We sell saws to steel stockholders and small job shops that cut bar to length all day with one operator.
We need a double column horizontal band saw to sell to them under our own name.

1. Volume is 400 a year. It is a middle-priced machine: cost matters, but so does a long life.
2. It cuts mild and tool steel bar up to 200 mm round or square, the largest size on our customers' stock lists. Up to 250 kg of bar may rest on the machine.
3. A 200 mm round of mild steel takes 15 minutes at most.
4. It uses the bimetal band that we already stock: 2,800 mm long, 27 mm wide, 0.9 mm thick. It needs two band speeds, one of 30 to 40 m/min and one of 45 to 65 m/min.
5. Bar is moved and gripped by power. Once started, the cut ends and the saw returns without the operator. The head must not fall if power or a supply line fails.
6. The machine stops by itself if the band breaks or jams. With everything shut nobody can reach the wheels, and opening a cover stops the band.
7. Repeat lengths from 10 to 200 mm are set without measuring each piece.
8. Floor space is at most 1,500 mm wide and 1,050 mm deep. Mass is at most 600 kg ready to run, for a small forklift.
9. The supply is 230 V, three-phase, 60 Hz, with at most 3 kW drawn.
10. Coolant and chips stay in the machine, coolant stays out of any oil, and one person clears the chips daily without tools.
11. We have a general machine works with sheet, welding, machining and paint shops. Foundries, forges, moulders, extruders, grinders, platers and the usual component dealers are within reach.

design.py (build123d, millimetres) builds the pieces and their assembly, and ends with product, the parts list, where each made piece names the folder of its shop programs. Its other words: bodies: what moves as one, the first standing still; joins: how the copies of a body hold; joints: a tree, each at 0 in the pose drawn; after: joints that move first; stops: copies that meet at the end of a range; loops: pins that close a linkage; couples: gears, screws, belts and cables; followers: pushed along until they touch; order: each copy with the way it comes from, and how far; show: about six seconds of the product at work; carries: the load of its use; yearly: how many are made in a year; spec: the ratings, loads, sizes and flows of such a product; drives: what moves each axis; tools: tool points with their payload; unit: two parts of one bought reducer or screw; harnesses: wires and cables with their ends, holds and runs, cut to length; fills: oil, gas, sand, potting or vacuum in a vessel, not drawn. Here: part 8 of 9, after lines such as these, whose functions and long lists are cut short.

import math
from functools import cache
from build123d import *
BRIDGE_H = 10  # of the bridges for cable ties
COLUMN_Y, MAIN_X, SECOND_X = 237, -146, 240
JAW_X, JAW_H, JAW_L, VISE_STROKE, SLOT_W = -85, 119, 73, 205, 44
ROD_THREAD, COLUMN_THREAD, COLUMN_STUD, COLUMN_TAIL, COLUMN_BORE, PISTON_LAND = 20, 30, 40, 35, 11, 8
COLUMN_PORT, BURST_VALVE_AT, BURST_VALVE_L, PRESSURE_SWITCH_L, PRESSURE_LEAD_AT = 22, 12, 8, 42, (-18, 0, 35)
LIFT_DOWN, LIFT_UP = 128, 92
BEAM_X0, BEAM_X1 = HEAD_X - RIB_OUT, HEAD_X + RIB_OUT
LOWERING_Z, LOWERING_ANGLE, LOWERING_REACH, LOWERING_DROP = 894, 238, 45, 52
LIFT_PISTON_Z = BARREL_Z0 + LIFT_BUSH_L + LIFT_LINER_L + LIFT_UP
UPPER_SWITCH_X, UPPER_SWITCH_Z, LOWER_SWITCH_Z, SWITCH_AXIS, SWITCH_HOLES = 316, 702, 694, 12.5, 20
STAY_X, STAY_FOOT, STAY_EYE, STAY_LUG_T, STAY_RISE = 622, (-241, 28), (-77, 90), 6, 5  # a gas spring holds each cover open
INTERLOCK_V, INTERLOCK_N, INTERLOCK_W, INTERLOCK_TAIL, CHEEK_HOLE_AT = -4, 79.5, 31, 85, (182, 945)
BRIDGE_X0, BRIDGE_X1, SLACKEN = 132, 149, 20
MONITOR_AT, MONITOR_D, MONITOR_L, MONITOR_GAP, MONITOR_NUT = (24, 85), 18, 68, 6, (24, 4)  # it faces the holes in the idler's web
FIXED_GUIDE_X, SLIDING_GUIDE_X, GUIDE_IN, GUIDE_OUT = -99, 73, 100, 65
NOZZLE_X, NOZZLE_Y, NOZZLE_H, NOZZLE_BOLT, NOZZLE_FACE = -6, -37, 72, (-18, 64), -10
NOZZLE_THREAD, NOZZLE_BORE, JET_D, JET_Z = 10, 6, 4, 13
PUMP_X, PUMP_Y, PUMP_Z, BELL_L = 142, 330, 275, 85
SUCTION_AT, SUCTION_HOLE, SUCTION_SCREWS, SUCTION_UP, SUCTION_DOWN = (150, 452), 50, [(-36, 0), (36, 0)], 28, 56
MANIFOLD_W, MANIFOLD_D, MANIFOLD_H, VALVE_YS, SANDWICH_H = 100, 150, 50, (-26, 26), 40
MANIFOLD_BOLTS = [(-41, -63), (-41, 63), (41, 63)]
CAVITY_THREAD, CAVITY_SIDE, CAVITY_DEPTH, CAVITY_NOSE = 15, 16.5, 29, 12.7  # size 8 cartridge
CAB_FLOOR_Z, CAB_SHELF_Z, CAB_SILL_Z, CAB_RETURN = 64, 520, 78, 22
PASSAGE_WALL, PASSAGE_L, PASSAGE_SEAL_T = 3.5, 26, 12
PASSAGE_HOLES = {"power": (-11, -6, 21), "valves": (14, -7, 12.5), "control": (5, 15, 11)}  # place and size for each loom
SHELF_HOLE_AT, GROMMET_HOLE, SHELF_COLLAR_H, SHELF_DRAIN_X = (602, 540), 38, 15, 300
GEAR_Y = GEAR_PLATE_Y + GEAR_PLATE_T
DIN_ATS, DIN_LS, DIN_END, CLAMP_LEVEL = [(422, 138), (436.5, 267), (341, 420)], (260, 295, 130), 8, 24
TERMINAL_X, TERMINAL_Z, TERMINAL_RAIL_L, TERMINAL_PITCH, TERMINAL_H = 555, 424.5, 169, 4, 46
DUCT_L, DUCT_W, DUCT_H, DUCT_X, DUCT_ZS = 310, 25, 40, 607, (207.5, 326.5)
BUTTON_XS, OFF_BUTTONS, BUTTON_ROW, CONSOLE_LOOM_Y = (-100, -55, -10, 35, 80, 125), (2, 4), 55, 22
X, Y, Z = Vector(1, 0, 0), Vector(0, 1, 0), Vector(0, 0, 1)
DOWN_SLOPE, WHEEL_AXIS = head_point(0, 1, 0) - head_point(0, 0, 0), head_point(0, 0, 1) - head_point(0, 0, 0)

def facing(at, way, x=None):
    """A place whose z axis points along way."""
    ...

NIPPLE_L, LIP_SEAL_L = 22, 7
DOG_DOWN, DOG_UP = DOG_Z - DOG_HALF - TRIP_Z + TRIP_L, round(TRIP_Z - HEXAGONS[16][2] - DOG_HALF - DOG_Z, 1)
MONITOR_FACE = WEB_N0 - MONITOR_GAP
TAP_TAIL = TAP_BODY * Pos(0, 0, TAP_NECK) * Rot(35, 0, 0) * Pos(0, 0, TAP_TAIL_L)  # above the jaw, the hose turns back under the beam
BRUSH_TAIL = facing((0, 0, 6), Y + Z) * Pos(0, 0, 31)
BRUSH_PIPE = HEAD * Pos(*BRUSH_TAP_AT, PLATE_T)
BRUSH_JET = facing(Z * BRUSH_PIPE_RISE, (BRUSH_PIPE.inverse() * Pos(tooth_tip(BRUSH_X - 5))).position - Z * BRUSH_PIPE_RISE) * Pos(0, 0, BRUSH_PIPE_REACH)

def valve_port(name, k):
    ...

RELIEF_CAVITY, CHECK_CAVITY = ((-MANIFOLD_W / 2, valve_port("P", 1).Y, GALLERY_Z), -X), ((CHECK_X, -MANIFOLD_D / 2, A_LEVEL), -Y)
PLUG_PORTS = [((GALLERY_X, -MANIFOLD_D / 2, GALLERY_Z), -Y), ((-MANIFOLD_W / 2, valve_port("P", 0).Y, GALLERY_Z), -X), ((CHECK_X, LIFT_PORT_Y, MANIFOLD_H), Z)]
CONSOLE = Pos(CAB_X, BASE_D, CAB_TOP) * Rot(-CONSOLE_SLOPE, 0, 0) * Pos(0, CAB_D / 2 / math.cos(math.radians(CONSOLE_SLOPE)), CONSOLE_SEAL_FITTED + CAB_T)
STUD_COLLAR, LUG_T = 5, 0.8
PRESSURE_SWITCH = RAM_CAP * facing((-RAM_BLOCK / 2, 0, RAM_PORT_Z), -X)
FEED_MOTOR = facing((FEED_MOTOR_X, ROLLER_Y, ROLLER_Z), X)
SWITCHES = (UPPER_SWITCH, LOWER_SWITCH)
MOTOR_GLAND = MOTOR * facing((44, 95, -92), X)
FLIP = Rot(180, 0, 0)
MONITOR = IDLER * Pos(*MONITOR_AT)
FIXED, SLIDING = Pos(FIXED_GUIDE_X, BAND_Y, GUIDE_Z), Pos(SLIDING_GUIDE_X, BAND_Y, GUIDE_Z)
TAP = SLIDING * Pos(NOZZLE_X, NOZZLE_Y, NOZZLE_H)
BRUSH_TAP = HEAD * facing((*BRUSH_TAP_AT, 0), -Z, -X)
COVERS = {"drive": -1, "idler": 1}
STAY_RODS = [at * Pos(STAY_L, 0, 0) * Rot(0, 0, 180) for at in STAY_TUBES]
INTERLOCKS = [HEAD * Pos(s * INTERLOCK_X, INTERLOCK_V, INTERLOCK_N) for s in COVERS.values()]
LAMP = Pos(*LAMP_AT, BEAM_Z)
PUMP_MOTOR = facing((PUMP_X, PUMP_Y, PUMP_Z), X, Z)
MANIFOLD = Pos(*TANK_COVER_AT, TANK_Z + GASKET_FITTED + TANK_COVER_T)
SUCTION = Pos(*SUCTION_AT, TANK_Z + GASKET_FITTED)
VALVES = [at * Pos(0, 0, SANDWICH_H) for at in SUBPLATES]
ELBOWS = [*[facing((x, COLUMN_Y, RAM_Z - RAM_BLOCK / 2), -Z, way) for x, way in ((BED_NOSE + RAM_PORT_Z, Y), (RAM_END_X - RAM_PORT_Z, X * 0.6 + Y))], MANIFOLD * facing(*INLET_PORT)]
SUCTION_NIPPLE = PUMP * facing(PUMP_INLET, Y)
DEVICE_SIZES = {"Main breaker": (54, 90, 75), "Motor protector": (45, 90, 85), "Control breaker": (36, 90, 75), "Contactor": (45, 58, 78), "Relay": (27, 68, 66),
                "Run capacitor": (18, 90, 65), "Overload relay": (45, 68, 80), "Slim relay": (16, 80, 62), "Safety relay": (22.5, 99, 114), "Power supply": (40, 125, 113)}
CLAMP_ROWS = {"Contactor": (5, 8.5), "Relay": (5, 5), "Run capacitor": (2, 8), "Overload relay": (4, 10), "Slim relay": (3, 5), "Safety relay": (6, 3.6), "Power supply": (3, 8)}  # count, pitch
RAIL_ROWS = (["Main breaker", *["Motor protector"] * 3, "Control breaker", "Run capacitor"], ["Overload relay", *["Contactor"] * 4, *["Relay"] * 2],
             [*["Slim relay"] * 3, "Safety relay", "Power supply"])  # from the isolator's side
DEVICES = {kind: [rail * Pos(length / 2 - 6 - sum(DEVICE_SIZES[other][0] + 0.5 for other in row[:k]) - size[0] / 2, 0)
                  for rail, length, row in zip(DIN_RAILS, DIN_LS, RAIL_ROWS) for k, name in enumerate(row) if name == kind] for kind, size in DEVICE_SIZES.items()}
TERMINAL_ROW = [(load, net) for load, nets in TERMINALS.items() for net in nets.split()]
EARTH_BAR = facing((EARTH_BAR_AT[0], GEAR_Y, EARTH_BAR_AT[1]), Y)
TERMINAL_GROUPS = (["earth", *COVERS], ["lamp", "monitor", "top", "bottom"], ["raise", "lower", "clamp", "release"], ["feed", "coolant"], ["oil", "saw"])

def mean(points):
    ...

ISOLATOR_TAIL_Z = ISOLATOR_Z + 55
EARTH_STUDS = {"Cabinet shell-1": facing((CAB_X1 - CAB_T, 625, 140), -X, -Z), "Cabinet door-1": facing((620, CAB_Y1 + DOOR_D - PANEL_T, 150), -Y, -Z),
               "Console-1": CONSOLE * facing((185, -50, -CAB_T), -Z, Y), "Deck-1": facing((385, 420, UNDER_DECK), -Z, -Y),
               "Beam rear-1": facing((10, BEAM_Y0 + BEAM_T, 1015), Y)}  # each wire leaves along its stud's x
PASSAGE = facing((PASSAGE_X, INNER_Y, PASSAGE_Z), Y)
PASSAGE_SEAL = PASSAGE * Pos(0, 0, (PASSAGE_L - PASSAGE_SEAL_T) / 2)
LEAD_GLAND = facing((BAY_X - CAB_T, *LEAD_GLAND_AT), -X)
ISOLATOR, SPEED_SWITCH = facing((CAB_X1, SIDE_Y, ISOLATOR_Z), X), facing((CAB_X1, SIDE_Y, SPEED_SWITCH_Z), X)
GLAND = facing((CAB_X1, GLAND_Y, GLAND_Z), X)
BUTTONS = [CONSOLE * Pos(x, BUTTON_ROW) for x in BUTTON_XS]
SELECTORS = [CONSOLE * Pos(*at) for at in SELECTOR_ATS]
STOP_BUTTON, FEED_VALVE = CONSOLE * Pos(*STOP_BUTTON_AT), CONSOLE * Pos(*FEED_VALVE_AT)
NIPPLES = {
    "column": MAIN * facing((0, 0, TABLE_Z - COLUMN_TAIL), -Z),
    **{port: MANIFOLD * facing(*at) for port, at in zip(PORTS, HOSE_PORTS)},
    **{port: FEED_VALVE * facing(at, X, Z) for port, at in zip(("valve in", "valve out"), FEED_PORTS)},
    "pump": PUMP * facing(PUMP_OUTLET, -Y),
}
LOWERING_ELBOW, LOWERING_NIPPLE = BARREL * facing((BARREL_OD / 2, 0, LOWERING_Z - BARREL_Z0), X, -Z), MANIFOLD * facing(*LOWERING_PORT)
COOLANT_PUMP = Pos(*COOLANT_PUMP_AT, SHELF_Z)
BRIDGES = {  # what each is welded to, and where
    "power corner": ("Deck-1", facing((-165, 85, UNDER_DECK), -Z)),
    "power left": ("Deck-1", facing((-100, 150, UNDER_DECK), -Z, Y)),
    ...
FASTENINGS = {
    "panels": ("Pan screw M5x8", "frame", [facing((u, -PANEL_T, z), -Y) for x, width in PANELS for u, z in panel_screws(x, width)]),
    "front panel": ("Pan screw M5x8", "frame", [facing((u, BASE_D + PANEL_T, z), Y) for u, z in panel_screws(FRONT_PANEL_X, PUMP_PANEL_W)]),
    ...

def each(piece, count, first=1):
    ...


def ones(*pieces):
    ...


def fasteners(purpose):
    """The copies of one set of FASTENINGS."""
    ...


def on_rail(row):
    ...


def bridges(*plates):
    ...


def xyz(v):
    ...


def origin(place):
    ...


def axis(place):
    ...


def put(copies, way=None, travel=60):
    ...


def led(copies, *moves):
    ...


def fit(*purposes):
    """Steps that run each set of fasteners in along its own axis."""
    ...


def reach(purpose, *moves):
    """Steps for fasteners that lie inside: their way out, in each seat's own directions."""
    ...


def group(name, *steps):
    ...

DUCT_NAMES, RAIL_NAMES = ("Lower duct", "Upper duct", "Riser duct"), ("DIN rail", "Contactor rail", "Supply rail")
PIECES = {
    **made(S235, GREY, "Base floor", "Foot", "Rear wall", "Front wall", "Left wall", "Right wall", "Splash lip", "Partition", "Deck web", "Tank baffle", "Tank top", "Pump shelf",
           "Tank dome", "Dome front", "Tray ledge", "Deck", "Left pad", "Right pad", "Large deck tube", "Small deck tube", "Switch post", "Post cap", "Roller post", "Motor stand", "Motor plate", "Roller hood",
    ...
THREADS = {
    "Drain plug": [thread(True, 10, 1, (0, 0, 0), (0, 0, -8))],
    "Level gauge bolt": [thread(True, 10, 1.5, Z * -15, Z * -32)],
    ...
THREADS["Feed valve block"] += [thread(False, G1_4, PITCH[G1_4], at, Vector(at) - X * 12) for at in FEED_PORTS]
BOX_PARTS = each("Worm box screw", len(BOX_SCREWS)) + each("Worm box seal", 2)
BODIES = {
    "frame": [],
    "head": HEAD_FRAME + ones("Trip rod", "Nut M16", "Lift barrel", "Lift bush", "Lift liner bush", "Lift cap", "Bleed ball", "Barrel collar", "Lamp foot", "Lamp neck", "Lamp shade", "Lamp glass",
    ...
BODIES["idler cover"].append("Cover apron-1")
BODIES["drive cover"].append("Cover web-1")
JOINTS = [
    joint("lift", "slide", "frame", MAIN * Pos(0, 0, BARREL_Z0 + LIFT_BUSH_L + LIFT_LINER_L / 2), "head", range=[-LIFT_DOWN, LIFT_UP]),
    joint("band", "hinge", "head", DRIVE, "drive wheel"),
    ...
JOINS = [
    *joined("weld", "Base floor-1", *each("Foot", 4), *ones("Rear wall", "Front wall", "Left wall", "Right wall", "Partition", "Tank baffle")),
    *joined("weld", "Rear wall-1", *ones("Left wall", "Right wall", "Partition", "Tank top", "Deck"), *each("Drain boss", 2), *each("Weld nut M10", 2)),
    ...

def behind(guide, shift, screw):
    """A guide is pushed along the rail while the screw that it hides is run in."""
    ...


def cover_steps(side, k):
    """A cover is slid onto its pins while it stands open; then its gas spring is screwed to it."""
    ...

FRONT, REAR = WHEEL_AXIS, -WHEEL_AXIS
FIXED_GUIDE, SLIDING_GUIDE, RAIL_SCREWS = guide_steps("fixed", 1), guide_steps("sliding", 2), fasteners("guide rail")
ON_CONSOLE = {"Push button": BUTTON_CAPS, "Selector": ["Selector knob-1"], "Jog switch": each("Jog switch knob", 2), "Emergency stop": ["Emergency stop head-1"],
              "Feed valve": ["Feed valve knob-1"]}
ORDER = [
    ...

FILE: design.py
    # vise and columns
    group("vise", put("Bed-1"), put("Jaw slider-1", -Z, 160), put("Moving jaw-1", Z), *fit("jaw"), put(each("Grease nipple", 2, 3), Z, 10),
          group("gland", put("Cylinder head-1"), put("Vise rod seal-1", -X, 20), put("Gland bush-1", -X, 20), put("Rod wiper-1", -X, 20), put("Barrel O-ring-1", X, 10)), put("@gland", X),
          group("ram", put("Vise piston-1"), put("Vise piston seal-1", X, 25), put("Vise piston O-ring-1", -X, 10), put("Vise rod-1", -X, 35), put("Set screw M6x16-1", Z, 25)),
          put("@ram", X, 400), put("Vise barrel-1", X), put("Barrel O-ring-2", X, 10), put(each("Tie rod", 4), X, 300), put("Cylinder cap-1", X), *fit("tie rods"),
          put(each("Oil elbow", 2), -Z, 15), put("Pressure switch-1", Y, 15),
          put("Bed end cover-1", -Z), put(each("Star knob", 2, 2), X, 20),
          group("main column", put("Column socket-1"), put("Main column-1", Z, 160), put("Hose burst valve-1", -Z, 35), *fit("stop nut", "stop bolt")), put(each("Jaw dowel", 2), Z, 15),
          put("@main column", Z, 130), *fit("socket washers", "socket"), put("Oil nipple-1", -Z, 130), put(fasteners("strap nut"), -X),
          put("Transport strap-1", -X), *fit("strap"),
          group("second column", put("Column foot-1"), put("Second column-1", Z)), put("@second column", Z), *fit("column foot")),
    put("@vise", Z, 320), *reach("bed left", Z * 90, X * 40, Y * 350), *reach("bed right", Z * 90, X * -100, Y * 350),
    group("outfeed", put("Outfeed table-1"), put("Wear plate-1", Z), *fit("wear plate")), put("@outfeed", Z, 200), *fit("outfeed"),
    put("Stop rod-1", Y), put("Stop arm-1", Y, 190), put("Clamping lever-2", X), put("Stop washer-1", Y), *fit("stop rod"), put("Stop pin-1", Y, 161), *fit("stop pin"),
    group("roller", put("Roller-1"), put("Roller shaft-1", X, 270), put(["Pillow block-1", "Pillow block ring-1"], -X), put(["Pillow block-2", "Pillow block ring-2"], X)),
    put(each("Roller shim", 2), Z), put("@roller", Z, 100), *fit("pillow blocks"),
    group("feed motor", put(ones("Feed motor", "Feed motor shaft")), put("Motor plate-1", X), *fit("feed motor"), put("Torque bush-1", -X, 15)),
    put("@feed motor", -X, 40), put("Drive pin-1", -Y, 25), led("Torque pin-1", X * -35, Z * 42, Y * -120),
    group("hood", put("Roller hood-1"), put(each("Weld nut M6", 2), Y, 20), put(each("Weld nut M6", 2, 3), -Y, 20)), put("@hood", Z, 150), *fit("hood rear", "hood front"),
    put(["Limit switch-1", "Switch plunger-1"], -Y), put(["Limit switch-2", "Switch plunger-2"], Y, 30), *fit("switches"),
    # power pack, through the rear opening; the strainer goes in and comes out through the front one
    group("pump set", put(ones("Pump motor", "Pump motor shaft")), put("Pump coupling-1", X), put("Set screw M5x8-1", -Z), put("Pump bracket-1", X, 90),
          put(fasteners("pump motor"), X, 100), put(ones("Gear pump", "Gear pump shaft"), X), *fit("gear pump"), put("Oil nipple-9", -Y, 15), put("Suction nipple-1", Y, 15)),
    {**led("@pump set", Z * 26, X * -70, Y * -520), "turn": {"at": [125, PUMP_Y - 55, PUMP_Z], "axis": xyz(Z), "angle": 90}}, *reach("pump bracket", Z * 172, X * -30, Y * -430),
    led("Suction gasket-1", Z * 30, Y * 120), group("suction", put("Suction lid-1"), put("Suction pipe-1", Z), put("Suction strainer-1", -Z, 15)),
    led("@suction", Z * 135, Y * 120), *reach("suction lid", Z * 40, Y * 120), led("Hose clip-1", Z * 40, Y * 120), led("Hose clip-2", Y * 50, X * -100, Y * 120),
    {"put": ["Suction hose-1"], "in_place": "threaded"},
    led("Cover gasket-1", Z * 35, Y * -220),
    group("tank cover", put("Tank cover-1"), put("Return pipe-1", -Z, 15)),
    led("@tank cover", Z * 100, Y * -220), *reach("tank cover", Z * 40, Y * -230),
    group("valve block", put("Manifold-1"), put("Manifold O-ring-1", -Z, 10), put("Cartridge O-ring-1", -X, 10), put("Cartridge O-ring-2", -Y, 10),
          put("Relief valve-1", -X, 35), put("Check valve-1", -Y, 35),
          *[put(plug, out, 12) for plug, (_, out) in zip(each("Port plug", 3), PLUG_PORTS)], put(each("Oil nipple", 5, 2) + ["Lowering nipple-1"], X), put("Oil elbow-3", Y, 15),
          put(each("Holding valve", 2), Z), put(each("Directional valve", 2), Z), *fit("valves")),
    led("@valve block", Z * 16, Y * -230),
    *[led(screw, Z * 62, X * -x, Z * 100, Y * (-80 - y), Z * -60, Y * -80) for screw, (x, y) in zip(fasteners("manifold"), MANIFOLD_BOLTS)],
    led("Pressure gauge-1", Z * 30, Y * -150), led("Filler cap-1", Z * 30, X * -100, Y * -150),
    # head
    group("head", put("Back plate-1"), put(ones("Top flange", "Drive case floor", "Idler case floor") + each("Stay lug", 2), FRONT), put(ones("Band fence", "Drive case end", "Idler case end"), FRONT),
          put(each("Rib", 2) + each("Catch lug", 2), REAR),
          put(ones("Drive gusset", "Small gusset", "Idler gusset"), REAR), put(ones("Trip block", "Striker tab"), -Y), put(each("Cheek", 2), FRONT),
          put(ones("Barrel seat", "Sleeve seat"), Y, 150), put("Guide sleeve-1", Z, 250), put("Inner cheek-1", Z, 170),
          group("beam rear", put("Beam rear-1"), put(bridges("Beam rear-1") + ["Earth stud-5"], Y)), put("@beam rear", Z, 120), led("Trough floor-1", X * 570, FRONT * 100),
          put("Beam top-1", Z), put("Beam front-1", Y), put("Rail pad-1", Y), put(bridges("Sleeve seat-1"), -Z, 150),
          put("Column tube-1", Z), put("Tube end-1", Z), put(each("Hinge pin half", 4), REAR),
          put("Sleeve bush-2", -Z, 190), put("Sleeve bush-1", -Z), put(ones("Main wiper", "Second wiper"), -Z, 20), put("Grease nipple-1", -Y, 10),
          *reach("earth Beam rear-1", Z * 20, Y * 200), put("Cheek grommet-1", -X), put("Cheek grommet-2", X),
          group("barrel", put("Lift barrel-1"), put("Lift liner bush-1", -Z, 100), put("Lift bush O-ring-1", -Z, 10), put("Lift bush-1", -Z, 30), put("Column seal-1", -Z, 15)),
          put("@barrel", Z, 190), put("Barrel collar-1", Z, 190), *fit("collar clamp", "collar"),
          led("Lowering elbow-1", Plane(LOWERING_ELBOW).z_dir * 8, Z * -8, Y * -33, Z * -100)),
    put("@head", Z, 480),
    group("lift piston", put("Lift piston-1"), put("Lift seal-1", Z, 30), put("Lift piston O-ring-1", -Z, 10)), put("@lift piston", Z, 180),
    put("Piston nut-1", Z, 150), put("Cap O-ring-1", Z), put("Lift cap-1", Z), put("Bleed ball-1", Z),
    *fit("bleed", "striker nut", "striker"),
    group("trip", put("Trip rod-1"), put("Nut M16-1", Z, 30), put("Trip dog-1", -Z, 90), put("Star knob-1", -X, 20)), put("@trip", -Z, 15),
    # band drive
    group("drive", put("Bearing housing-1"), group("drive shaft", put("Drive shaft-1"), put(ones("Wheel bearing outer", "Wheel bearing inner"), FRONT, 90)),
          put("@drive shaft", FRONT, 210), put(ones("Drive bearing outer", "Drive bearing inner"), REAR, 160), put(ones("Circlip", "Shaft circlip"), REAR, 135),
          put("Gearbox key-1", X, 15), put("End pin-1", REAR, 15), put("End pin-2", FRONT, 15)),
    put("@drive", REAR, 100), *fit("bearing housing"), put(ones("Worm box", "Worm wheel", "Worm") + BOX_PARTS, REAR, 125), *reach("worm box", Z * 21, Y * 35, X * 140, Z * -200),
    put("End washer-1", REAR, 10), put("Lock washer-1", REAR, 10), *fit("shaft rear"),
    put(ones("Saw motor", "Saw motor cowl", "Saw motor shaft"), -DOWN_SLOPE), *reach("saw motor", Z * 25.3, X * 35, Z * 300), put("Saw motor gland-1", X),
    put("Bearing spacer-1", FRONT), put("Wheel key-1", X, 15), put("Drive wheel-1", FRONT, 70), put("Wheel washer-1", FRONT), put("Lock washer-2", FRONT), *fit("shaft front"),
    # tension slide and idler
    group("tension", put("Slide base-1"), put(each("Jack screw", 3), REAR, 30), put("Tension slider-1", REAR, 80), put(each("Keeper strip", 2), REAR), *fit("strips"),
          put(bridges("Keeper strip-2"), REAR), put("Disc spring-1", X), put("Disc spring-2", X), put("Thrust collar-1", X), put(ones("Thrust bearing", "Thrust bearing washer"), X),
          put("Thin nut M20-1", REAR), put("Thin nut M20-2", REAR), put("Tension screw-1", X, 135), put("Idler shaft-1", FRONT, 80), *fit("idler shaft")),
    put("Band monitor-1", REAR), put("Monitor nut-1", REAR), put("Monitor nut-2", FRONT), put("@tension", REAR, 90), *fit("jack washers", "jacks"),
    group("idler", put("Idler wheel-1"), put(["Idler bearing cone-1", "Idler bearing cup-1"], REAR), put("Hub seal-1", REAR)),
    put("@idler", FRONT, 70), put(["Idler bearing cone-2", "Idler bearing cup-2"], FRONT), put("Bearing nut-1", FRONT), put("Hub cap-1", FRONT), put("Grease nipple-2", FRONT),
    # guides, band, guards and covers
    group("rail", put("Guide rail-1"), FIXED_GUIDE, put("@fixed guide", -X, 115), SLIDING_GUIDE, put("@sliding guide", X, 195)), put("@rail", Y, 150),
    put([RAIL_SCREWS[k] for k in (1, 2, 4)], Y), behind(FIXED_GUIDE, 45, RAIL_SCREWS[0]), behind(SLIDING_GUIDE, 75, RAIL_SCREWS[3]),
    *fit("inner rail stop", "fixed arm", "outer rail stop"), put("Clamping lever-1", Y),
    put("Nozzle spacer-1", -X, 30), put("Coolant nozzle-1", -X, 30), *fit("nozzle", "hose stud nut", "hose stud"), put(ones("Coolant tap", "Coolant tap lever"), Z, 12),
    put(ones("Brush tap", "Brush tap lever"), REAR, 15), put("Brush nozzle-1", FRONT, 100),
    {"put": ["Band-1"], "in_place": "wound"},  # the welded loop is sprung over the slackened wheels and twisted into the guides by hand
    put("Brush bracket-1", X, 38), *reach("brush bracket washer", Z * 27, X * 60, Z * 100), *reach("brush bracket", Z * 27, X * 60, Z * 100), *fit("brush bracket nut"),
    put("Wire brush-1", -Z), put("Brush screw-1", Y, 35), *fit("brush washer", "brush nut"),
    put(ones("Fixed guard", "Sliding guard"), Y), *fit("fixed guard", "sliding guard"),
    *cover_steps("drive", 1), *cover_steps("idler", 2), put("Catch pin-1", -X, 40), put("Catch pin-2", X, 40), *fit("catch locks"),
    put(ones("Lamp foot", "Lamp neck", "Lamp shade", "Lamp glass"), Z), *reach("lamp", Z * 55, Y * -200),
    # cabinet
    group("cabinet", put("Cabinet shell-1"), put("Cabinet floor-1", -Z), put(bridges("Cabinet floor-1"), Y, 150),
          group("shelf", put("Cabinet shelf-1"), put(bridges("Cabinet shelf-1") + ["Shelf collar-1"], Z)), put("@shelf", Z, 200),
          put(ones("Fascia", "Sill"), Y), put("Bulkhead-1", Z, 200), put("Console ledge-1", Z),
          put(each("Plate boss", 4), Y, 200), led("Earth stud-1", X * -40, Y * 120), put(each("Door hinge pin", 2), Y)),
    put("@cabinet", Y, 80), *reach("cabinet", Z * 40, X * 20, Z * 200), put("Passage nut-1", Y, 200), led("Grommet-1", Y * 30, Z * 200), put("Grommet-2", Z, 200),
    put("Passage seal-1", Y, 200), led("Lead gland nut-1", Z * 30, X * 26.5, Z * 170), led("Lead gland-1", X * -25, Z * 200),
    group("switchgear", put("Mounting plate-1"), put(ones(*RAIL_NAMES, "Terminal rail"), Y), *fit("rails"),
          *[put(on_rail(row), -X, 300) for row in RAIL_ROWS], put("Terminal row-1", Z, 170),
          put(ones(*DUCT_NAMES, "Earth bar"), Y), *fit("ducts", "earth bar")),
    put("@switchgear", Y, 200), *fit("gear plate"),
    put(ones("Isolator", "Isolator handle"), X), led("Isolator block-1", X * -18, Y * 50, X * -10, Y * 120), put("Cable gland-1", X), led("Gland nut-1", X * -30, Y * 200),
    put(ones("Speed switch", "Speed knob"), X), led("Speed switch block-1", X * -25, Z * 200),
    put(each("Duct lid", 3), Y, 150), *reach("earth Cabinet shell-1", Z * 40, Y * -120),
    group("console", put("Console-1"), put(bridges("Console-1") + ["Earth stud-3"], axis(CONSOLE * FLIP)), *fit("earth Console-1"),
          *[put([f"{operator}-{k}", handle], axis(CONSOLE)) for operator, handles in ON_CONSOLE.items() for k, handle in enumerate(handles, 1)],
          put([copy for operator, handles in ON_CONSOLE.items() for copy in each(f"{operator} block", len(handles))], axis(CONSOLE * FLIP)), put(each("Oil nipple", 2, 7), X, 15)),
    put("Console gasket-1", Z), put("@console", Z, 100), *fit("console"),
    group("door", put("Cabinet door-1"), put(each("Door hinge socket", 2), X), put("Earth stud-2", -Y), *fit("earth Cabinet door-1"), put("Door seal-1", -Y),
          put("Lock body-1", Y), put("Lock nut-1", -Y)),
    led("Lock cam-1", X * 20, Y * 60), led("@door", Z * 20, Y * 60), put("Lock knob-1", Y),
    put(ones("Sump panel", "Pump panel"), -Y), *fit("panels"), put("Pump panel-2", Y), *fit("front panel"),
]


def end(copy, by, place, **more):
    return {"on": copy, "by": by, "at": origin(place), "out": axis(place), **more}


def entry(copy, place, by="lead", **more):
    """Where a cable goes into a unit, in which it is connected after threading."""
    return end(copy, by, place, fitted_in_place=True, **more)


def nipple_end(port):
    return end(f"Oil nipple-{list(NIPPLES).index(port) + 1}", "fitting", NIPPLES[port] * Pos(0, 0, NIPPLE_L))


def elbow_end(k):
    return end(f"Oil elbow-{k}", "fitting", ELBOWS[k - 1] * facing((22, 0, 13), X))


def clamp_row(copy, place, pitch, *pins):
    """Screw clamps for ferrules, side by side along the place's x; a clamp that is None is not used here."""
    places = {pin: place * Pos((k - (len(pins) - 1) / 2) * pitch, 0) for k, pin in enumerate(pins) if pin}
    return {**end(copy, "ferrule", place), "at": xyz(mean([at.position for at in places.values()])), "pins": {pin: origin(at) for pin, at in places.items()}, "fitted_in_place": True}


def terminals(side, *loads):
    """The terminals of these loads, by their numbers: side -1 faces the machine's looms, side 1 the duct."""
    place = facing((TERMINAL_X + side * TERMINAL_H / 2, GEAR_Y + CLAMP_LEVEL, TERMINAL_Z), X * side, Z)
    return clamp_row("Terminal row-1", place, TERMINAL_PITCH, *[str(k) if load in loads else None for k, (load, _) in enumerate(TERMINAL_ROW, 1)])


def earth_lug(plate):
    at = EARTH_STUDS[plate]
    return end(f"Earth stud-{list(EARTH_STUDS).index(plate) + 1}", "ring M6", at * facing((0, 0, STUD_COLLAR), X), row=axis(at))


def earth_bar(side, *pins):
    return clamp_row("Earth bar-1", EARTH_BAR * facing((0, -4.5 * side, 11), Y * -side), 6, *[str(k) if k in pins else None for k in range(1, 8)])


def tie(copy, at, along):
    return {"tie": copy, "at": xyz(at), "along": xyz(Vector(along).normalized())}


def on_bridge(name, bundle, aside=0):
    at = BRIDGES[name][1] * Pos(aside, 0, BRIDGE_H + bundle / 2)
    return tie(f"Tie bridge-{list(BRIDGES).index(name) + 1}", at.position, Plane(at).y_dir)


def in_passage(loom):
    return {"by": "Passage seal-1", "at": origin(PASSAGE_SEAL * Pos(*PASSAGE_HOLES[loom][:2], PASSAGE_SEAL_T / 2)), "along": axis(PASSAGE)}


def oil_hose(name, bore, start, port, hold, *way, **holds):
    return {"name": name, "ends": {"user": start, "manifold": nipple_end(port)}, "holds": {"wall": hold, **holds}, "runs": [["user", *way, "manifold"]],
            "cables": [{"kind": f"black hydraulic hose DN{bore}", "d": bore + 6, "from": "user", "to": "manifold"}]}


def to_terminals(*lines, links=()):
    """Wires and cables to the terminal row. A line is its load's end, mm2, the cable's diameter (None for single wires) and amps."""
    wires, cables = list(links), []
    for load, mm2, d, amps in lines:
        pins = [(str(number), net) for number, (name, net) in enumerate(TERMINAL_ROW, 1) if name == load]
        cores = [[net, str(k), pin, "green-yellow" if net == "PE" else "black", 0 if net == "PE" else amps] for k, (pin, net) in enumerate(pins, 1)]
        if d:
            cables.append({"kind": f"{len(cores)}x{mm2} black flex cable", "d": d, "from": load, "to": "terminals", "cores": cores})
        else:
            wires += [[net, f"{load}.{a}", f"terminals.{b}", f"{mm2} mm2 {colour}", current] for net, a, b, colour, current in cores]
    return {"wires": wires, "cables": cables}


def phases(name, start, finish):
    return {f"{name}{k}": f"{start}.{2 * k} {finish}.{2 * k - 1}" for k in (1, 2, 3)}


# Q0 isolator, Q1 main breaker, Q2 to Q4 protectors and K1 to K3 contactors of saw, oil pump and coolant pump, Q5 control breaker (the breaker links feed Q2 to Q5 from Q1),
# K4 the saw's second contactor, K5 safety relay, F1 overload relay of the low speed, G1 24 V supply, C1 the feed motor's capacitor, B1 the vise's pressure switch,
# R1 to R5 relays for cut, rise, roller forward, roller back and grip, S0 pole switch, S1 to S6 buttons for pump on and off, saw on and off, raise and lower,
# S7 and S9 jog switches for vise and roller, S8 coolant selector, S10 emergency stop, X terminals, PE earth bar. Each net runs from clamp to clamp, two wires to a twin ferrule.
CIRCUIT = [
    ("2.5 mm2 black", 10, phases("LINE", "Q0", "Q1")),
    ("1.5 mm2 black", 6, {**phases("SAW", "Q2", "K4"), **phases("ARMED", "K4", "K1"), **phases("POLE", "K1", "S0"), "U2": "S0.U2 X", "V2": "S0.V2 X", "W2": "S0.W2 X"}),
    ("1.5 mm2 black", 4.2, {"SLOW1": "S0.U1 F1.1", "SLOW2": "S0.V1 F1.3", "SLOW3": "S0.W1 F1.5", "U1": "F1.2 X", "V1": "F1.4 X", "W1": "F1.6 X"}),
    ("0.75 mm2 black", 2.6, {**phases("OIL", "Q3", "K2"), "U3": "K2.2 X", "V3": "K2.4 X", "W3": "K2.6 X"}),
    ("0.75 mm2 black", 0.3, {**phases("WET", "Q4", "K3"), "U4": "K3.2 X", "V4": "K3.4 X", "W4": "K3.6 X"}),
    ("0.75 mm2 black", 1.5, {"CONTROL": "Q5.2 G1.1 R4.11 R3.11", "U5": "G1.2 Q5.4 X", "V5": "R3.14 C1.1 X", "W5": "R4.14 C1.2 X"}),
    ("0.75 mm2 blue", 5, {"FUSED": "K5.23 G1.3 K5.13 X S2.21", "COM": "X G1.4"}),
    # The stop button and both covers open two channels of the safety relay; pump off and a tripped overload take its supply. It drops every coil,
    # and resets by pump on only while the contactors of saw and oil pump stand open.
    ("0.5 mm2 blue", 0.1, {"TEST_A": "K5.S11 S10.11", "STOP_A": "S10.12 X", "SAFE_A": "X K5.S12", "TEST_B": "K5.S21 S10.21", "STOP_B": "S10.22 X", "SAFE_B": "X K5.S22",
                           "CHECK": "K5.S33 K4.22", "K4_OPEN": "K4.21 K2.21", "K2_OPEN": "K2.22 K1.22", "K1_OPEN": "K1.21 S1.13", "RESET": "S1.14 K5.S34",
                           "ON": "S2.22 Q4.13", "WET_SOUND": "Q4.14 Q3.13", "OIL_SOUND": "Q3.14 Q2.13", "FAST_SOUND": "Q2.14 F1.95", "SOUND": "F1.96 K5.A1"}),
    ("0.75 mm2 blue", 3, {"RUN": "K5.14 R5.11 R2.21 X S7.13 S8.23 S7.23"}),
    # Jaw and roller move only while their switches are held. Once the jaw grips, the pressure switch keeps the clamp valve on, locks the roller out and frees the saw.
    ("0.75 mm2 blue", 1.2, {"CLAMP": "R5.14 X S7.14", "RELEASE": "X S7.24", "RAISE": "R2.24 X", "DOWN": "R2.22 R1.11 S6.13", "LOWER": "X R1.14 S6.14"}),
    ("0.5 mm2 blue", 0.5, {"PUMP": "K5.24 K4.A1 K2.A1", "KEEP": "S7.22 B1.1", "GRIPPED": "B1.2 S4.21 R5.A1", "FREE": "S9.13 R5.12 S9.23", "FORWARD": "S9.14 R3.A1", "BACK": "S9.24 R4.A1"}),
    # The saw starts only with the stock gripped and a speed chosen. The band monitor then feeds R1, which latches the saw and sinks the head for as long as the idler turns.
    # Only during a cut does the bottom limit latch the rise, which drops the saw; the top limit ends it. So a reset moves nothing, and the head can be parked down.
    ("0.5 mm2 blue", 0.5, {"SAW_ON": "S4.22 S0.13", "SPEED": "S0.14 R2.31", "SAW_HOLD": "R2.32 R1.21 S3.13", "CUT": "S8.13 S3.14 R1.24 K1.A1 X", "TURNING": "X R1.A1",
                           "TOP": "X R2.11 S5.13", "THROUGH": "X R1.31", "RISE": "R1.34 R2.14 R2.A1 S5.14", "FLOOD": "S8.24 K3.A1 S8.14"}),
    ("0.75 mm2 blue", 1, {"COM": "K5.A2 R5.A2 R4.A2 R3.A2 R2.A2 R1.A2 K4.A2 K3.A2 K2.A2 K1.A2 X"}),
    ("1.5 mm2 green-yellow", 0, {"PE": "PE.5 X", "PE>COM": "PE.4 G1.4"}),
    ("1.5 mm2 green-yellow", 0, {"PE": "PE.1 G1.PE"}),
    ("1.5 mm2 green-yellow", 0, {"PE": "PE.6 console.1"}),
]


def device_end(kind, k, side, pitch, pins):
    """The upper (side 1) or lower clamps of a device on a rail."""
    place = DEVICES[kind][k - 1] * facing((0, -side * DEVICE_SIZES[kind][1] / 2, CLAMP_LEVEL), Y * -side)
    return clamp_row(f"{kind}-{k}", place, pitch, *pins.split())


def both_ends(name, kind, k, lower, upper):
    return {f"{name} {word}": device_end(kind, k, side, CLAMP_ROWS[kind][1], pins) for word, side, pins in (("in", -1, lower), ("out", 1, upper))}


def on_console(end_or_hold):
    """The console is wired while it lies beside the cabinet, on its service loop."""
    return {**end_or_hold, "after": "Oil nipple-7"}


def operator_end(copy, place, side, pins):
    return on_console(clamp_row(copy, place * facing((0, 15 * side, -46), Y * side), 6, *pins.split()))


SWITCHGEAR = [  # name, piece and copy, lower and upper clamps
    ("F1", "Overload relay", 1, "1 3 5 95", "2 4 6 96"),
    *[(f"K{k}", "Contactor", k, "1 3 5 21 A1", "2 4 6 22 A2") for k in (1, 2, 3, 4)],
    *[(f"R{k}", "Relay", k, "A1 11 21 31 A2", upper) for k, upper in ((1, "22 14 24 34"), (2, "22 14 24 32"))],
    *[(f"R{k + 2}", "Slim relay", k, "12 11 14", "A1 A2") for k in (1, 2, 3)],
    ("K5", "Safety relay", 1, "S11 S12 S21 S22 S33 S34", "A1 13 14 23 24 A2"),
    ("G1", "Power supply", 1, "PE 1 2", "3 4"),
]

PANEL_ENDS = {
    "Q0": clamp_row("Isolator block-1", ISOLATOR * facing((0, 21.5, -34), Y), 12, "2", "4", "6"),
    "Q1": device_end("Main breaker", 1, 1, 18, "1 3 5"),
    **{f"Q{k + 1}": device_end("Motor protector", k, 1, 7.5, "2 13 4 14 6") for k in (1, 2, 3)},
    "Q5": device_end("Control breaker", 1, 1, 18, "2 4"),
    "C1": device_end("Run capacitor", 1, 1, CLAMP_ROWS["Run capacitor"][1], "1 2"),
    **{name: clamps for device in SWITCHGEAR for name, clamps in both_ends(*device).items()},
    "PE": earth_bar(1, 1, 4, 5, 6),
    "vise": entry("Pressure switch-1", PRESSURE_SWITCH * facing(PRESSURE_LEAD_AT, -X)),
    "B1": {"by": "strip", "at": origin(BRIDGES["pressure switch"][1] * Pos(0, 40, BRIDGE_H + 5)), "along": xyz(X)},
    **{f"X {loads[0]}": terminals(1, *loads) for loads in TERMINAL_GROUPS},
    "S0": clamp_row("Speed switch block-1", SPEED_SWITCH * facing((0, 21.5, -40), Y, Z), 5.2, *"13 1 3 5 U1 V1 W1 U2 V2 W2 14".split()),
    **{f"S{k}": operator_end(f"Push button block-{k}", at, -1, "21 22" if k in OFF_BUTTONS else "13 14") for k, at in enumerate(BUTTONS, 1)},
    "S7": operator_end("Jog switch block-1", SELECTORS[0], 1, "14 13 22 23 24"),
    "S8": operator_end("Selector block-1", SELECTORS[1], 1, "14 13 23 24"),
    "S9": operator_end("Jog switch block-2", SELECTORS[2], 1, "14 13 23 24"),
    "S10": operator_end("Emergency stop block-1", STOP_BUTTON, -1, "11 12 21 22"),
    "console": on_console(earth_lug("Console-1")),
}


def panel_pin(net, clamp):
    """The end and pin of a clamp in CIRCUIT; X is the net's first terminal."""
    device, pin = clamp.split(".") if "." in clamp else (clamp, str(1 + [name for _, name in TERMINAL_ROW].index(net)))
    return next(f"{name}.{pin}" for name, at in PANEL_ENDS.items() if name.split()[0] == device and pin in at.get("pins", [pin]))


def panel_wiring():
    """A trunk in each duct and under the console, with a fork beside each device."""
    holds, runs, level = {}, [], GEAR_Y + CLAMP_LEVEL

    def place(name):
        return Vector({**holds, **PANEL_ENDS}[name]["at"])

    def square(start, finish, *bends):
        """A run that is dressed round right angles; corners and ferrules take up some of its way."""
        way = [place(start), *map(Vector, bends), place(finish)]
        length = sum((b - a).length for a, b in zip(way, way[1:])) - 4 * len(bends) - 7
        runs.append({"via": [start, round(length), *map(xyz, bends), finish], "dressed": True})

    def fork(name, at, along, *ends):
        holds[name] = {"at": xyz(at), "along": xyz(along)}
        for device in ends:
            square(name, device, Vector(at) + along * (place(device) - at).dot(along))
        return name

    def trunk(duct, names):
        runs.append({"via": names[:1] + [leg for a, b in zip(names, names[1:]) for leg in (round((place(b) - place(a)).length + 0.5, 1), b)], **({"in": duct} if duct else {})})

    rows = ([["F1 in"], ["Q1", "K1 in"], ["Q2", "K2 in"], ["Q3", "K3 in"], ["Q4", "K4 in"], ["Q5", "R1 in"], ["C1", "R2 in"]],
            [["F1 out"], ["K1 out"], ["K2 out"], ["K3 out"], ["R3 in", "R4 in", "K4 out"], ["R5 in", "K5 in", "R1 out"], ["R2 out", "G1 in"]])
    riser = [fork(f"tee {k}", (DUCT_X, level, z + 16), Z) for k, z in enumerate(DUCT_ZS, 1)]
    for duct, z, row, tee in zip(ones(*DUCT_NAMES), DUCT_ZS, rows, riser):
        forks = [fork(f"by {ends[0]}", (max(place(name).X for name in ends) + 12, level, z), X, *ends) for ends in row]
        square(tee, forks[0], (DUCT_X, level, z))
        trunk(duct, forks)
    over, beside = place("G1 out").Z + 22, DUCT_X - DUCT_L - DUCT_W  # from the upper duct's open end, a tied trunk rises to the top rail's upper clamps
    top = [fork(f"by {ends[0]}", (place(ends[0]).X - 12, level, over), X, *ends) for ends in (["G1 out"], ["K5 out"], ["R5 out", "R4 out", "R3 out"])]
    square(forks[-1], top[0], (beside, level, DUCT_ZS[1]), (beside, level, over))
    trunk(None, top)
    riser += [fork(f"by {ends[0]}", (DUCT_X, level, place(ends[0]).Z + 14 * side), Z, *ends) for side, *ends in ((1, "X lamp", "X earth", "X raise"), (-1, "X feed"), (-1, "X oil"))]
    trunk("Riser duct-1", riser[:2])
    trunk(None, riser[1:])
    square("by X lamp", "Q0", (DUCT_X, level, ISOLATOR_TAIL_Z), (place("Q0").X, level + 8, ISOLATOR_TAIL_Z))
    holds["shelf"] = {"at": [*SHELF_HOLE_AT, CAB_SHELF_Z + 25], "along": xyz(Z)}
    holds["lead"] = on_bridge("pressure switch", 5)
    holds["gland"] = {"by": "Lead gland-1", "at": origin(LEAD_GLAND * Pos(0, 0, 6)), "along": xyz(X)}
    for k in range(5, 0, -1):
        name = f"console {k}"
        holds[name] = on_console(on_bridge(name, k + 11) if name in BRIDGES else {"at": origin(CONSOLE * Pos(BUTTON_XS[k] + 22, CONSOLE_LOOM_Y, -19)), "along": xyz(X)})
        runs += [[name, 48, f"S{k + 1}"]] + [[name, 46, f"console {k - 1}"]] * (k > 1) + [[name, 48, f"S{k + 4}"]] * (k > 2)
    runs += [["tee 1", 72, "PE"], [riser[-1], 75, "shelf"], ["shelf", 120, [604, 545, 600], [626, 553, 618], "S0"], ["console 1", 90, "S1"], ["console 5", 82, "S10"], ["console 5", 96, "console"],
             {"via": ["shelf", 370, [580, 570, 590], [570, 620, 560], [620, 655, 545], [665, 630, 590], "console 5"], "cover": "spiral"},
             ["vise", 390, [560, 332, 484], [505, 385, 478], [452, 432, 512], [433, 466, 556], [431, 500, 561], [422, 528, 545], [434, 546, 536], "gland", 31, "lead", 41, "B1"],
             ["B1", 115, [570, 546, 565], [594, 542, 578], "shelf"]]
    wires = [[net, panel_pin(net, a), panel_pin(net, b), wire, amps] for wire, amps, nets in CIRCUIT for net, clamps in nets.items() for a, b in zip(clamps.split(), clamps.split()[1:])]
    lead = {"kind": "2x0.5 black flex cable", "d": 5, "from": "vise", "to": "B1", "cores": [["KEEP", "1", "1", "brown", 0.5], ["GRIPPED", "2", "2", "blue", 0.5]]}
    return {"name": "Panel wiring", "ends": PANEL_ENDS, "holds": holds, "runs": runs, "wires": wires, "cables": [lead]}


def breaker_links():
    """The three phases loop from the main breaker along the lower clamps of its rail."""
    ends = {"Q1": device_end("Main breaker", 1, -1, 18, "2 4 6"), **{f"Q{k + 1}": device_end("Motor protector", k, -1, 15, "1 3 5") for k in (1, 2, 3)},
            "Q5": device_end("Control breaker", 1, -1, 18, "1 3")}
    loops, at = list(zip(ends, list(ends)[1:])), {name: Vector(clamps["at"]) for name, clamps in ends.items()}
    return {"name": "Breaker links", "ends": ends, "runs": [[a, round(math.dist(at[a], at[b])) + 32, xyz((at[a] + at[b]) / 2 + (0, 18, -17)), b] for a, b in loops],
            "wires": [[f"BUS{k}", f"{a}.{i}", f"{b}.{j}", "2.5 mm2 black", 10] for a, b in loops for k, (i, j) in enumerate(zip(ends[a]["pins"], ends[b]["pins"]), 1)]}


SOLENOIDS = {name: (k, side) for k, names in enumerate((("raise", "lower"), ("clamp", "release")), 1) for side, name in zip((-1, 1), names)}
# Supply: 230 V, three phases, 60 Hz, 10 A, by the mains lead to the isolator and the 13 A breaker. Control: 24 V DC, 5 A of the supply's 6.5, one side earthed.
# Power loom: saw motor 6 A fast (protector, two contactors, pole-changing switch) and 4.2 A slow (its own overload relay), oil pump 2.6 A and coolant pump 0.3 A
# (protector, contactor), feed motor 0.4 A running or stalled (two relays, capacitor).
# Valve loom: four solenoids 1.2 A (relays, vise switch). Panel wiring: the vise's pressure switch. Switch and lamp loom: top and bottom limits (rise relay), lamp 1.5 A,
# the band monitor (cut relay), both contacts of both cover switches (in series with the stop button's), and the head's earth.
HARNESSES = [
    {"name": "Mains lead",
     "ends": {"supply": {"by": "open", "at": [606, 250, 500], "out": [0, 0.9, -0.45]}, "jacket": {"by": "strip", "at": origin(GLAND * Pos(0, 0, -28)), "along": xyz(-X)},
              "isolator": clamp_row("Isolator block-1", ISOLATOR * facing((0, -21.5, -34), -Y), 12, "1", "3", "5"), "earth": earth_bar(-1, 7)},
     "holds": {"gland": {"by": "Cable gland-1", "at": origin(GLAND * Pos(0, 0, 8)), "along": xyz(X)}},
     "runs": [["supply", 563, [622, 330, 452], [675, 385, 358], [735, 450, 260], [752, 495, 185], [745, 522, 122], "gland", 36, "jacket"],
              {"via": ["jacket", 272, [636, 540, 135], "isolator"], "cover": "sleeve"}, ["jacket", 280, [625, 550, 95], [640, 600, 110], [660, 570, 135], [625, 560, 112], "earth"]],
     "cables": [{"kind": "4x1.5 black rubber cable", "d": 9.5, "from": "supply", "to": "jacket",
                 "cores": [["L1", "1", "1", "brown", 10], ["L2", "2", "2", "black", 10], ["L3", "3", "3", "grey", 10], ["PE", "4", "4", "green-yellow", 0]]}],
     "wires": [*[[f"L{k}", f"jacket.{k}", f"isolator.{2 * k - 1}", f"1.5 mm2 {colour}", 10] for k, colour in enumerate(("brown", "black", "grey"), 1)],
               ["PE", "jacket.4", "earth.7", "1.5 mm2 green-yellow", 0]]},
    breaker_links(),
    panel_wiring(),
    {"name": "Earth bonds",
     "ends": {"bar": earth_bar(-1, 2, 3), "shell": earth_lug("Cabinet shell-1"), "door": earth_lug("Cabinet door-1")},
     "holds": {"floor": on_bridge("bonds", 6)},
     "runs": [["bar", 102, "floor"], ["floor", 135, [625, 625, 84], [668, 628, 96], "shell"], ["floor", 255, [600, 635, 86], [645, 660, 95], "door"]],
     "wires": [["PE", "bar.3", "shell.1", "2.5 mm2 green-yellow flex", 0], ["PE", "bar.2", "door.1", "2.5 mm2 green-yellow flex", 0]]},
    {"name": "Power loom",
     "ends": {"saw": entry("Saw motor gland-1", MOTOR_GLAND * Pos(0, 0, 3)), "feed": entry("Feed motor-1", FEED_MOTOR * facing((0, 26, -84), -Z)),
              "coolant": entry("Coolant pump-1", COOLANT_PUMP * facing((28, -66, 120), X)), "oil": entry("Pump motor-1", PUMP_MOTOR * facing((49, 100, -81), X)),
              "base": earth_lug("Deck-1"), "terminals": terminals(-1, "base", "feed", "coolant", "oil", "saw")},
     "holds": {"wall": on_bridge("saw", 23), "corner": on_bridge("power corner", 11), "motor": on_bridge("oil motor", 7),
               "left": on_bridge("power left", 20), "middle": on_bridge("power middle", 22), "right": on_bridge("power right", 22), "seal": in_passage("power")},
     "runs": [{"via": ["saw", 669, [-350, -70, 814], [-280, -35, 800], [-265, 20, 745], [-305, 62, 640], [-320, 68, 560], [-297, 53, 478], [-279, 39, 415], "wall"], "cover": "conduit 16"},
              {"via": ["wall", 135, [-195, 32, 340], [-170, 45, 375], "corner", 110, [-155, 138, 394], "left"], "cover": "sleeve"},
              ["feed", 419, [-257, 68, 554], [-271, 55, 500], [-272, 54, 410], [-240, 100, 378], [-180, 145, 382], "left"],
              ["coolant", 280, [-280, 130, 345], [-185, 152, 372], "left"], ["oil", 118, "motor", 106, "middle"], ["base", 145, "right"],
              {"via": ["left", 305, "middle", 335, [340, 152, 392], [402, 200, 392], "right", 210, "seal", 210, [430, 570, 415], [475, 560, 462], "terminals"],
               "cover": "spiral"}],
     **to_terminals(("saw", 1.5, None, 6), ("oil", 0.75, 6.5, 2.6), ("coolant", 0.75, 6.5, 0.3), ("feed", 1.5, 11, 0.4), ("base", 1.5, None, 0))},
    {"name": "Valve loom",
     "ends": {**{name: entry(f"Directional valve-{k}", VALVES[k - 1] * Pos(side * 57, 0, 83.5)) for name, (k, side) in SOLENOIDS.items()}, "terminals": terminals(-1, *SOLENOIDS)},
     "holds": {"middle": on_bridge("valves", 14), "right": on_bridge("valves right", 14), "seal": in_passage("valves")},
     "runs": [["raise", 280, "middle"], ["lower", 135, "middle"], ["clamp", 280, "middle"], ["release", 142, [92, 130, 392], [140, 100, 396], "middle"],
              {"via": ["middle", 350, [365, 92, 395], [433, 135, 394], "right", 291, "seal", 134, [470, 555, 398], "terminals"], "cover": "ties"}],
     **to_terminals(*[(name, 0.75, 5.4, 1.2) for name in SOLENOIDS])},
    {"name": "Switch and lamp loom",
     "ends": {"lamp": entry("Lamp foot-1", LAMP * FLIP, "ferrule", pitch=3), "earth": earth_lug("Beam rear-1"), "terminals": terminals(-1, *TERMINAL_GROUPS[0], *TERMINAL_GROUPS[1]),
              "monitor": entry("Band monitor-1", MONITOR * facing((0, 0, MONITOR_FACE - MONITOR_L), -Z)),
              **{side: entry(f"Cover switch-{k}", at * facing((0, -INTERLOCK_TAIL, 0), -Y), "ferrule", pitch=3) for k, (side, at) in enumerate(zip(COVERS, INTERLOCKS), 1)},
              **{name: entry(f"Limit switch-{k}", at * facing((0, -52, SWITCH_AXIS), -Y), "ferrule", pitch=3) for k, (name, at) in enumerate(zip(("top", "bottom"), SWITCHES), 1)}},
     "holds": {"cheek": on_bridge("drive corner", 7), "beam": on_bridge("drive switch", 7), "corner": on_bridge("idler switch", 7), "head": on_bridge("head", 9),
               "seat": on_bridge("lamp", 13), "slide": on_bridge("slide", 13), "wall 1": on_bridge("conduits", 13, 7), "wall 2": on_bridge("conduits", 13, -7),
               "wall 3": on_bridge("head loop", 13), "side": on_bridge("control", 8), "seal": in_passage("control")},
     "runs": [{"via": ["lamp", 90, "head"], "cover": "sleeve"}, ["earth", 115, "head"],
              {"via": ["monitor", 80, "slide"], "cover": "sleeve"},  # it enters the conduit by a Y piece
              {"via": ["drive", 135, [BEAM_X0, *CHEEK_HOLE_AT], [BEAM_X0 + 15, *CHEEK_HOLE_AT], "cheek", 86, "beam", 260, "head"], "cover": "sleeve"},
              {"via": ["idler", 146, [BEAM_X1, *CHEEK_HOLE_AT], [BEAM_X1 - 30, *CHEEK_HOLE_AT], "corner", 150, [160, 185, 1018], [118, 190, 1020], "head"], "cover": "sleeve"},
              {"via": ["head", 152, [150, 180, 955], [172, 180, 905], "seat", 360, [252, 176, 868], [268, 176, 825], [290, 195, 783], [343, 222, 765], [393, 215, 773],
                       [428, 197, 762], [462, 194, 738], "slide"], "cover": "conduit 9", "dressed": True},
              {"via": ["slide", 706, [540, 185, 705], [535, 120, 665], [480, 55, 620], [478, 30, 530], [489, 26, 450], [487, 24, 350], [460, 22, 295], [405, 22, 283], [365, 22, 310], "wall 3"],
               "cover": "conduit 10"},
              {"via": ["top", 462, [425, 22, 686], [447, 25, 635], [456, 28, 556], [480, 39, 465], [482, 41, 405], "wall 1"], "cover": "conduit 9", "dressed": True},
              {"via": ["bottom", 425, [331, 85, 615], [364, 82, 571], [462, 58, 514], [495, 42, 462], [497, 40, 405], "wall 2"], "cover": "conduit 9", "dressed": True},
              *[{"via": [f"wall {k}", 215 + 30 * k, [528, 88 - 14 * k, 294 - 10 * k], [520, 110, 295 - 10 * k], [472 + 7 * k, 175, 392], "side"], "cover": "sleeve", "dressed": True} for k in (1, 2)],
              {"via": ["wall 3", 285, [362, 40, 388], [450, 95, 392], [472, 170, 398], "side"], "cover": "sleeve", "dressed": True},
              {"via": ["side", 297, "seal", 130, [475, 552, 370], "terminals"], "cover": "sleeve"}],
     **to_terminals(("earth", 1.5, None, 0), *[(side, 0.75, None, 0.1) for side in COVERS], ("lamp", 1, None, 1.5), ("monitor", 0.5, None, 0.1), ("top", 1, None, 0.2), ("bottom", 1, None, 0.2),
                    links=[[net, f"drive.{pin}", f"idler.{pin}", "0.75 mm2 black", 0.1] for net, pin in (("COVERS_A", 3), ("COVERS_B", 4))])},
    {"name": "Head hoses",
     "ends": {"pump": end("Coolant pump-1", "fitting", COOLANT_PUMP * facing((84, 0, 29), X)),
              "tee": {"by": "splice", "body": "head", "at": [-256, 148, 680], "along": [0.62, 0.62, 0.45]},  # a barbed tee with hose clips
              "guide": end("Coolant tap-1", "fitting", TAP * TAP_TAIL), "brush": end("Brush tap-1", "fitting", BRUSH_TAP * BRUSH_TAIL),
              "barrel": end("Lowering elbow-1", "fitting", LOWERING_ELBOW * facing((LOWERING_DROP, 0, LOWERING_REACH), X)), "manifold": end("Lowering nipple-1", "fitting", LOWERING_NIPPLE * Pos(0, 0, NIPPLE_L))},
     "holds": {"sump": on_bridge("sump", 22), "seat": {"at": [-194, 160, 790], "along": [0.15, 0.05, 1]}, "beam": on_bridge("beam", 14)},
     "runs": [["pump", 640, [-235, 200, 240], [-265, 265, 262], [-400, 268, 320], [-505, 200, 375], [-524, 95, 385], "sump"],
              ["manifold", 1080, [132, 100, 248], [130, 160, 272], [70, 198, 275], [-110, 205, 280], [-190, 245, 305], [-400, 282, 345], [-495, 205, 392], [-512, 95, 395], "sump"],
              {"via": ["sump", 812, [-500, 36, 225], [-405, 34, 185], [-310, 32, 225], [-288, 32, 310], [-287, 32, 480], [-293, 35, 560], [-285, 80, 635],
                       "tee", 138, [-216, 165, 716], "seat"], "cover": "ties"},  # the loop under the deck takes up the head's travel
              ["brush", 160, [-279, 250, 684], [-255, 195, 690], "tee"], ["barrel", 53, "seat"],
              ["seat", 255, [-206, 160, 850], [-211, 166, 910], [-195, 175, 968], "beam"], ["beam", 378, [0, 180, 992], [84, 195, 980], [102, 245, 937], "guide"]],
     "cables": [*[{"kind": "clear braided PVC hose", "d": d, "from": "tee", "to": user} for user, d in (("pump", 14), ("guide", 14), ("brush", 8))],
                {"kind": "clear nylon pressure hose 6x4, 45 bar", "d": 6, "from": "barrel", "to": "manifold"}]},
    oil_hose("Clamp hose", 5, elbow_end(2), "clamp", on_bridge("vise", 11, 6), 640, [606, 305, 490], [585, 405, 505], [550, 462, 545], [497, 470, 584], [425, 472, 620], [366, 472, 570],
             [361, 476, 440], "wall", 690, [365, 430, 280], [405, 300, 250], [375, 155, 254], [240, 136, 254]),
    oil_hose("Release hose", 5, elbow_end(1), "release", on_bridge("vise", 11, -6), 345, [324, 330, 472], [334, 400, 490], [344, 450, 498], [349, 474, 450],
             "wall", 630, [350, 435, 305], [362, 300, 282], [330, 175, 280], [220, 138, 268]),
    oil_hose("Lift hose", 6, nipple_end("column"), "lift", on_bridge("lift", 12, 12.5), 380, [-122, 242, 484], [-35, 262, 448], [80, 292, 440], "outfeed", 148, "deck", 528, [350, 480, 480],
             [390, 490, 570], [435, 492, 606], [480, 491, 596], [514, 484, 535], [514, 476, 440], "wall", 795, [510, 440, 280], [480, 250, 254], [400, 90, 254], [240, 62, 254],
             outfeed=on_bridge("outfeed", 12), deck=on_bridge("deck", 12)),
    oil_hose("Feed hose", 6, nipple_end("valve in"), "to valve", on_bridge("lift", 12, -12.5), 365, [425, 540, 620], [440, 500, 573], [470, 470, 530], [496, 474, 450], "wall", 770,
             [495, 440, 280], [460, 250, 268], [390, 100, 270], [240, 62, 270]),
    oil_hose("Feed return hose", 6, nipple_end("valve out"), "from valve", on_bridge("lift", 12), 372, [436, 556, 605], [444, 500, 558], [470, 462, 512], [502, 463, 450], "wall", 750,
             [485, 425, 280], [440, 250, 254], [385, 120, 254], [240, 88, 254]),
    {"name": "Pressure hose", "ends": {"pump": nipple_end("pump"), "manifold": elbow_end(3)}, "runs": [["pump", 320, [250, 220, 265], [150, 198, 220], "manifold"]],
     "cables": [{"kind": "black hydraulic hose DN6", "d": 12, "from": "pump", "to": "manifold"}]},
]

OIL_BAR, OIL_LITRES_A_MINUTE, WHEEL_RPM = 20, 7, 58
NET_KG, OIL_LITRES, OIL_KG_A_LITRE = 465, 37, 0.87  # filled to the middle of the glass


def in_nipple(port):
    return (NIPPLES[port] * Pos(0, 0, NIPPLE_L - 2)).position


def in_elbow(k):
    return (ELBOWS[k - 1] * Pos(20, 0, 13)).position


def in_valve(name, k):
    return (MANIFOLD * Pos(valve_port(name, k))).position + Z * (SANDWICH_H - 2)


def at_nose(cavity):
    mouth, out = cavity
    return (MANIFOLD * Pos(mouth)).position - out * (CAVITY_DEPTH - 4)


OIL_FLOWS = [  # the passages between the hoses and the valves, and their least bore
    ((SUCTION * Pos(0, 0, 2 - SUCTION_DOWN)).position, (SUCTION_NIPPLE * Pos(0, 0, -7)).position, 11),
    *[(in_elbow(3), in_valve("P", k), 4.5) for k in (0, 1)],
    *[(in_valve(name, k), in_nipple(port), 4.5) for name, k, port in (("A", 0, "from valve"), ("A", 1, "clamp"), ("B", 1, "release"))],
    (in_elbow(3), at_nose(RELIEF_CAVITY), 4.5),
    (in_valve("A", 0), at_nose(CHECK_CAVITY), 4.5),
    (in_nipple("lift"), in_nipple("to valve"), 4.5),
    (in_valve("B", 0), (LOWERING_NIPPLE * Pos(0, 0, NIPPLE_L - 2)).position, 3),
    (in_nipple("column"), Vector(MAIN_X, COLUMN_Y, LIFT_PISTON_Z + COLUMN_STUD - 2), 4.5),
]
COOLANT_FLOWS = [("coolant tap", -90, TAP * TAP_TAIL * Pos(0, 0, -2), SLIDING * Pos(NOZZLE_X, NOZZLE_FACE - 2, JET_Z)),
                 ("brush tap", 90, BRUSH_TAP * BRUSH_TAIL * Pos(0, 0, -2), BRUSH_PIPE * BRUSH_JET * Pos(0, 0, -2))]


def ram(bore):
    """Force in N and speed in mm a second of an oil cylinder."""
    area = math.pi * bore ** 2 / 4
    return {"rated": round(0.9 * OIL_BAR / 10 * area), "peak": round(OIL_BAR / 10 * area), "speed": round(OIL_LITRES_A_MINUTE * 1e6 / 60 / area)}


product = {
    "name": "Double column horizontal band saw, 200 mm",
    "yearly": 400,
    "pieces": {name: {**piece, "threads": THREADS[name]} if name in THREADS else piece for name, piece in PIECES.items()},
    "bodies": {body: copies + [copy for purpose, (_, on, _) in FASTENINGS.items() if on == body for copy in fasteners(purpose)] for body, copies in BODIES.items()},
    "joins": JOINS,
    "joints": JOINTS,
    "stops": [
        {"joint": "lift", "at": -LIFT_DOWN, "between": ["Barrel seat-1", *fasteners("stop bolt")]},
        {"joint": "lift", "at": LIFT_UP, "between": ["Lift liner bush-1", "Lift piston-1"]},
        {"joint": "vise", "at": 0, "between": ["Moving jaw-1", "Column socket-1"]},
        {"joint": "vise", "at": VISE_STROKE, "between": ["Vise piston-1", "Cylinder cap-1"]},
        {"joint": "guide", "at": -GUIDE_IN, "between": ["Sliding arm-1", *fasteners("inner rail stop")]},
        {"joint": "guide", "at": GUIDE_OUT, "between": ["Sliding arm-1", *fasteners("outer rail stop")]},
        *[{"joint": f"{side} cover", "at": 0, "between": [f"{side.title()} cover-1", f"Catch lug-{k}"]} for k, side in enumerate(COVERS, 1)],
        {"joint": "return height", "at": DOG_UP, "between": ["Trip dog-1", "Nut M16-1"]},
        {"joint": "tension", "at": -SLACKEN, "between": ["Idler shaft-1", "Slide base-1"]},
        {"joint": "tension", "at": 0, "between": ["Idler wheel-1", "Band-1"]},
    ],
    "loops": [{"between": [f"{side} stay rod", f"{side} cover"], "at": origin(at * Pos(0, 0, STAY_RISE)), "axis": axis(at)} for side, at in zip(COVERS, STAY_RODS)],
